We need a shaft collar for the people who build and service conveyors and packaging machines: a ring that stays where you put it on a plain 30 mm shaft, so a sprocket, a pulley hub or a spacer can sit against it. Their shafts measure 29.95 to 30.00 mm, have no keyway or flat and are lightly oiled. One end is always free when the collar goes on. Fitters will shift it perhaps fifty times in its life, and it must not mark the shaft, because hubs have to slide over the same spot later.

It has to hold 1.5 kN of thrust. The face against the hub should run true to the shaft within 0.1 mm, and the fitter shouldn't have to guess which way round it goes. There's 17 mm of room along the shaft, and nothing may sweep a circle over 65 mm when it turns. Shafts run up to 1,500 rpm behind guards. The machines get wiped and splashed with water and mild cleaner, so no rust. Fitting is by hand with an ordinary tool and no more than 150 N of pull.

Figure on 20,000 a year, and I'd like it to cost us under 6 euros complete. We're a general machined-parts firm with mills, presses, lathes, grinding and finishing, and we buy from the usual foundries, forges, powder-metal firms, bar stockists, fastener houses, platers and heat treaters.

The designer's answer:

**What the shaft and the hub demand**

The main load is 1.5 kN along an oiled shaft, which I take at a friction of 0.12. The shaft can be 0.05 mm under size, so the grip must work at the loosest fit too. The shaft must stay unmarked, the hub face must run true, and it all has to fit in 17 mm of length and a 65 mm swept circle.

**Gripping without a mark**

1. *Clamp all round the shaft.* A set screw is the cheapest way to hold a ring, but a hard point dents the shaft. A soft flat tip would need 1.5 / (2 × 0.12) = 6.3 kN, counting friction at the tip and at the wall opposite. On a 5.5 mm tip that is about 260 MPa, too much for a soft tip. A ring that closes round the shaft spreads the force over the whole bore.

2. *One piece, one screw.* Two halves with two screws could be fitted mid-shaft, but here one end is free. Each half would be pressed on with twice one screw's pull. In a one-piece ring, each half is a lever about the wall opposite the slit. The screw is 44 mm from that hinge and the shaft axis 22.7 mm, so the shaft sees 1.94 times the screw's pull. Even counting the force that bends the ring shut, the second screw, hole and counterbore would add less than a fifth to the grip, and the cost aim rules them out.

3. *Accept the imbalance.* The slit and screw hole leave the ring about 6 g light at 21 mm radius. At 1,500 rpm (157 rad/s) that is 0.00013 kg·m × 157² = about 3 N, so no balancing cuts are needed.

**How much pull the screw must give**

4. *M6, tightened to 9.6 Nm.* On an 85 mm key that takes 9.6 / 0.085 = 113 N by hand. With friction of 0.14 to 0.20 in the thread and under the head, the screw pulls 8.2 to 6.0 kN.
   - Closing the ring uses up some pull. If the whole 180 MPa estimated for the hinge were bending, that would be 180 × 15 × 8.7² / 6 = 34 Nm, or 0.8 kN at the screw.
   - The least grip is then (6.0 − 0.8) × 1.94 × 2 halves × 0.12 = 2.4 kN.
   - An M5 at the same stress leaves about 1.6 kN, too close to the target for an assumed friction.
   - An M8 at the 150 N limit on a 96 mm key pulls about 6.7 kN at friction 0.20, little more than the M6, and needs a much wider counterbore.

5. *Class A2-80 with a dry anti-galling coat.* At 8.2 kN the thread carries 407 MPa in tension and 190 MPa in torsion, or 525 MPa combined, before any bending. Class 80 has a proof stress of 600 MPa and class 70 only 450. Bare stainless threads tend to seize, and this one will be turned fifty times.

**Fitting the screw into a 12 mm wall**

6. *Outside diameter 54, width 15.* 54 mm cleans up from 55 mm bar. Hiding the screw head completely would take more than 58 mm, hence 60 mm bar and 19% more steel. The 10.5 mm counterbore leaves 2.25 mm of wall on each side. A 12 mm wide ring would leave 0.75 mm.

7. *Screw axis 21.3 mm from the shaft axis, seat 6.8 mm above the middle of the slit.* The counterbore's inner corner then stays 2.4 mm from the bore, and the head overhangs the rim by only 0.2 mm at the seat. Further in thins that wall; further out takes support from the head.

8. *Screw 18 mm long.* It reaches 10.4 mm into the lower jaw, and its tip stays inside the rim. A 20 mm screw would stand out.

**Closing the ring and letting it spring back**

9. *Bore 30.03 mm, held to 30.012 to 30.050.* It slides onto the largest shaft by hand. At worst it must close 0.10 mm in diameter, which is π × 0.10 × 44 / 37.7 = 0.37 mm at the screw. I allow 0.4 mm, less than half a turn.

10. *Slit 1.6 mm, with a relief cut of the same width opposite.* After 0.4 mm of closure the slit is still 1.2 mm open at the screw, so with a shaft in the bore the jaws never meet and take the clamping force. The relief runs 3.3 mm into the wall and leaves 8.7 mm behind it. Locally that has 38% of the full wall's bending stiffness, so the ring bends more readily there.

11. *Stainless 303, cold-drawn, at least 300 MPa proof stress.* The hinge carries 0.94 × 8.2 = 7.7 kN, which over 8.7 × 15 mm is 59 MPa in tension. With bending I estimate 180 MPa at the loosest fit and local peaks near 250 MPa, both still to be tested. Annealed bar is guaranteed only about 200 MPa. Plated carbon steel would rust where the plating wears in the bore. 303 resists corrosion less well than 304 but machines much faster, which the cost aim favours.

**Telling the fitter which face is true**

12. *One true face, marked.* Holding both faces true would need a second precise set-up. I cut one face together with the bore and mark it with a ring groove, 42 mm across and 0.1 mm deep. The groove is cut in that same chucking, so it cannot land on the wrong face.

**Making 20,000 a year**

Bore, faces, seat and thread all need cutting anyway, so a casting or sintered blank saves little. Sintered metal would also carry the bending and the thread less well.

- Lathe, from 55 mm bar: drill, face, turn, bore, chamfer 0.8 mm, groove, part off. A full-radius tool plunges the groove, so it is round-bottomed.
- Lathe, second chucking: face and chamfer the back, with stock left on for it.
- Mill: an end mill cuts the counterbore first, so the drill starts on a flat. Then the 6.6 mm clearance hole, whose drill point also chamfers the thread's mouth, then the tap drill and tap, right through.
- Mill, same clamping: one saw pass cuts slit and relief in one plane. It comes last, so the ring is still stiff for drilling and tapping.
- Tumble, wash, passivate. This adds no thickness to bore or thread.
- Bought: the ISO 4762 M6 × 18 screw, coated.

**Assembly**

1. Check bore, cuts and thread for burrs, and gauge the bore.
2. Drop the screw through the upper jaw and run it into the lower one until the head just touches.
3. Tighten samples to 9.6 Nm on a gauge shaft, slacken them and check that they spring back.
4. Pack each collar with its screw in place.

**Check against the brief**

- Thrust 1.5 kN: 2.4 kN calculated; to be tested on an oiled shaft.
- Shaft 29.95 to 30.00 mm: met, with 0.012 to 0.10 mm of free play.
- No marks: mean bore pressure is 40 MPa at most; the slit edges are to be tested.
- Fifty re-settings: to be tested, mainly for wear of the screw's coat.
- Face true within 0.1 mm: to be tested by gauging.
- Right way round: open. The groove marks the true face, but a mark on the ring or a note in the pack must still say that it faces the hub.
- Length 17 mm: met, at 15 mm.
- Swept circle 65 mm: met, at 58.2 mm over the screw head.
- 1,500 rpm: about 3 N out of balance; to be tested.
- No rust: stainless throughout; 303 is to be tested with the cleaner.
- Hand pull 150 N: open. It is 113 N at the key's tip, but over 150 N for a hand less than 64 mm from the screw. And 150 N at the tip would load the screw to 525 × 150 / 113 = 697 MPa. A torque wrench cures both; the buyer must say whether fitters carry one.
- Under 6 euros: not costed. One screw, 55 mm bar, free-cutting steel and a single milling set-up serve it, but bar, coated screw and machine time must be priced before release.
- 20,000 a year: not shown; machine time per ring must be set against capacity.

Weak spots that remain:

- The jaws tilt about half a degree at the loosest fit. That bends the screw, and the 525 MPa leaves it out. Held square at both ends of its 7.6 mm between seat and thread, it would take 200,000 × 2.5 × (0.37 / 44) / 7.6 = 550 MPa more, past its proof stress. How far play eases that must be worked out before release; if too little, the head needs a spherical seat. Samples must be tested there too.
- A replacement screw must also be class 80 and coated. 18 mm is a less common length; a 16 mm screw also works, with 8.4 mm engaged.
- Full torque without a shaft in the bore bends the ring for good; the pack must carry a warning.
- The head stands 2.1 mm outside the rim, so the collar belongs behind the guard.
- Against a ball bearing with flush rings, the face, 52.4 mm across inside its chamfer, can touch the outer ring, so some bearings need a spacer.

design.py (build123d, millimetres) builds the pieces and their assembly, and ends with product, the parts list, where each made piece names the folder of its shop programs. Its other words: bodies: what moves as one, the first standing still; joints: a tree, each at 0 in the pose drawn; holds_by: the pair that keeps a setting, or hand, or load; followers: pushed along until they touch; order: each copy with the way it comes from, and how far; show: about six seconds of the product at work; stands: false if it is held, hung or bolted down; comes_out: pulls right out; part_of: the larger machine; limbs: a latch, tab or flap that bends as part of its piece; yearly: how many are made in a year; spec: the ratings, loads, sizes and flows of such a product.

FILE: design.py
"""One-piece clamp shaft collar for a 30 mm shaft, in stainless steel."""
from math import degrees

from build123d import *


# Ring: axis along Y, grooved face toward -Y, slit toward +X
SHAFT_D = 30  # plain shaft, ISO 286 h6 to h9
BORE_D = SHAFT_D + 0.03  # middle of +0.012/+0.050, to slide on by hand
OUTER_D = 54
WIDTH = 15
CHAMFER = 0.8  # rim and bore, on both faces
GROOVE_D = 42  # marks the face that is cut in one chucking with the bore
GROOVE_RADIUS, GROOVE_DEPTH = 0.75, 0.1  # round-bottomed
SLIT = 1.6  # width of the saw
RELIEF_END = 18.3  # from the axis; the wall behind it is the hinge

# Screw hole, along Z
SCREW_X = 21.3
SEAT_Z = 6.8
COUNTERBORE_D = 10.5
CLEARANCE_D = 6.6  # ISO 273 medium
DRILL_POINT = 140  # the clearance drill's point chamfers the thread's mouth

# Cap screw, ISO 4762
THREAD_D, PITCH = 6, 1  # ISO 261 M6
SCREW_LENGTH = 18
SCREW_CLASS = "A2-80"  # ISO 3506-1, 600 MPa proof stress; seating takes 525 at most, torsion included
SCREW_COAT = "dry anti-galling coat of friction 0.14 to 0.20"  # gives 8.2 to 6 kN at the seating torque
TIP_CHAMFER = 0.6
HEAD_D, HEAD_HEIGHT, HEAD_ROUND = 10, 6, 0.5
KEY_AF = 5  # ISO 2936 hexagon key
SOCKET_DEPTH = 3.3
SOCKET_MOUTH_D, SOCKET_MOUTH_ANGLE = 6, 120
KNURLS, KNURL_DEPTH, KNURL_HEIGHT = 60, 0.12, 5

# Clamping: the head pushes the upper jaw down, and the ring springs open again by itself
HINGE_X = -(RELIEF_END + OUTER_D / 2) / 2
CLOSURE = 0.4  # at the screw: takes the largest bore down onto a shaft 0.05 under size, at full torque
JAW_ANGLE = degrees(CLOSURE / (SCREW_X - HINGE_X))
TIGHTEN = 360 * CLOSURE / PITCH
ENGAGED = SCREW_LENGTH - SEAT_Z - SLIT / 2
PROOF_STRESS = 300  # MPa at least, of the cold-drawn bar; the hinge carries 180 at the loosest fit

AXIS_Z = OUTER_D / 2


def make_collar():
    with BuildPart() as collar:
        # Turned ring with its chamfers and face groove
        with BuildSketch(Plane.XY) as section:
            with Locations((BORE_D / 2, 0)):
                Rectangle((OUTER_D - BORE_D) / 2, WIDTH, align=(Align.MIN, Align.CENTER))
            chamfer(section.vertices(), CHAMFER)
            with Locations((GROOVE_D / 2, -WIDTH / 2 + GROOVE_DEPTH - GROOVE_RADIUS)):
                Circle(GROOVE_RADIUS, mode=Mode.SUBTRACT)
        revolve(axis=Axis.Y)

        # Counterbore and clearance hole in the upper jaw, thread through the lower one
        with BuildSketch(Plane.XY.offset(SEAT_Z)), Locations((SCREW_X, 0)):
            Circle(COUNTERBORE_D / 2)
        extrude(amount=OUTER_D / 2, mode=Mode.SUBTRACT)
        with Locations((SCREW_X, 0, SEAT_Z)):
            Hole(CLEARANCE_D / 2, SEAT_Z)
        with Locations((SCREW_X, 0, -SLIT / 2)):
            CounterSinkHole(THREAD_D / 2, CLEARANCE_D / 2, OUTER_D / 2, DRILL_POINT)

        # One saw cut makes the slit and, across the bore, the relief
        with BuildSketch(Plane.XZ), Locations((-RELIEF_END, 0)):
            Rectangle(OUTER_D, SLIT, align=(Align.MIN, Align.CENTER))
        extrude(amount=WIDTH, both=True, mode=Mode.SUBTRACT)
    return collar.part


def make_clamp_screw():
    with BuildPart() as screw:
        Cylinder(HEAD_D / 2, HEAD_HEIGHT, align=(Align.CENTER, Align.CENTER, Align.MIN))
        fillet(screw.edges().sort_by(Axis.Z)[-1], HEAD_ROUND)
        Cylinder(THREAD_D / 2, SCREW_LENGTH, align=(Align.CENTER, Align.CENTER, Align.MAX))
        chamfer(screw.edges().sort_by(Axis.Z)[0], TIP_CHAMFER)

        # Hexagon socket with a countersunk mouth
        with BuildSketch(Plane.XY.offset(HEAD_HEIGHT)):
            RegularPolygon(KEY_AF / 2, 6, major_radius=False)
        extrude(amount=-SOCKET_DEPTH, mode=Mode.SUBTRACT)
        with Locations((0, 0, HEAD_HEIGHT)):
            CounterSinkHole(KEY_AF / 4, SOCKET_MOUTH_D / 2, SOCKET_DEPTH, SOCKET_MOUTH_ANGLE)

        # Straight knurl
        with BuildSketch(), PolarLocations(HEAD_D / 2, KNURLS):
            RegularPolygon(KNURL_DEPTH, 4)
        extrude(amount=KNURL_HEIGHT, mode=Mode.SUBTRACT)
    return screw.part


if __name__ == "__main__":
    assembly = Compound(children=[
        Location((0, 0, AXIS_Z)) * make_collar(),  # Collar-1
        Location((SCREW_X, 0, AXIS_Z + SEAT_Z)) * make_clamp_screw(),  # Clamp screw-1
    ])

product = {
    "name": "One-piece clamp shaft collar",
    "yearly": 20000,
    "pieces": {
        "Collar": {"folder": "collar", "material": "stainless steel 303", "finish": "stainless steel"},
        "Clamp screw": {"bought": f"ISO4762 M{THREAD_D}x{SCREW_LENGTH} (length to DIN 912) {SCREW_CLASS} with {SCREW_COAT}",
                        "material": "stainless steel 304", "finish": "stainless steel"},
    },
    "bodies": {"collar": ["Collar-1"], "screw": ["Clamp screw-1"]},
    # Tightening ends when the bore grips the user's shaft, which is not drawn, so no stop is listed
    "joints": [{"name": "screw", "type": "screw", "on": "collar", "moves": "screw", "at": [SCREW_X, 0, AXIS_Z + SEAT_Z],
                "axis": [0, 0, -1], "pitch": PITCH, "range": [-360 * ENGAGED / PITCH, TIGHTEN], "comes_out": True,
                "holds_by": ["Clamp screw-1", "Collar-1"]}],  # friction in the thread and under the head, once tight
    # The whole ring bends and wraps the shaft; here its upper half turns about the hinge
    "limbs": [{"name": "jaw", "of": "Collar-1", "box": [[-OUTER_D, -WIDTH, 0], [OUTER_D, WIDTH, OUTER_D]],
               "at": [HINGE_X, 0, AXIS_Z], "axis": [0, 1, 0], "range": [0, JAW_ANGLE]}],
    "followers": [{"joint": "jaw", "between": ["jaw", "Clamp screw-1"], "toward": -1}],
    "order": [{"put": ["Collar-1"]}, {"put": ["Clamp screw-1"], "from": [0, 0, 1], "travel": 35}],
    "show": [{"move": {"screw": -2160}, "seconds": 2}, {"move": {"screw": 0}, "seconds": 2},
             {"move": {"screw": TIGHTEN}, "seconds": 1}, {"move": {"screw": 0}, "seconds": 1}],
    "stands": False,
    "part_of": "machine shaft",
    "spec": {
        "size": [OUTER_D, WIDTH, OUTER_D],
        "grams": 186,
        "mates": [["Collar-1", f"plain bore {SHAFT_D}"]],
        "work": [{"drive": "screw", "by": "hand", "out": "jaw", "travel": JAW_ANGLE}],
        # Seating torque and the least thrust at which it may slip, both with a shaft in the bore;
        # without one, that torque would bend the ring for good
        "loads": [{"joint": "screw", "newton_metres": 9.6},
                  {"on": "Collar-1", "newtons": 1500, "way": [0, 1, 0], "at": [0, -WIDTH / 2, AXIS_Z]}],
    },
}
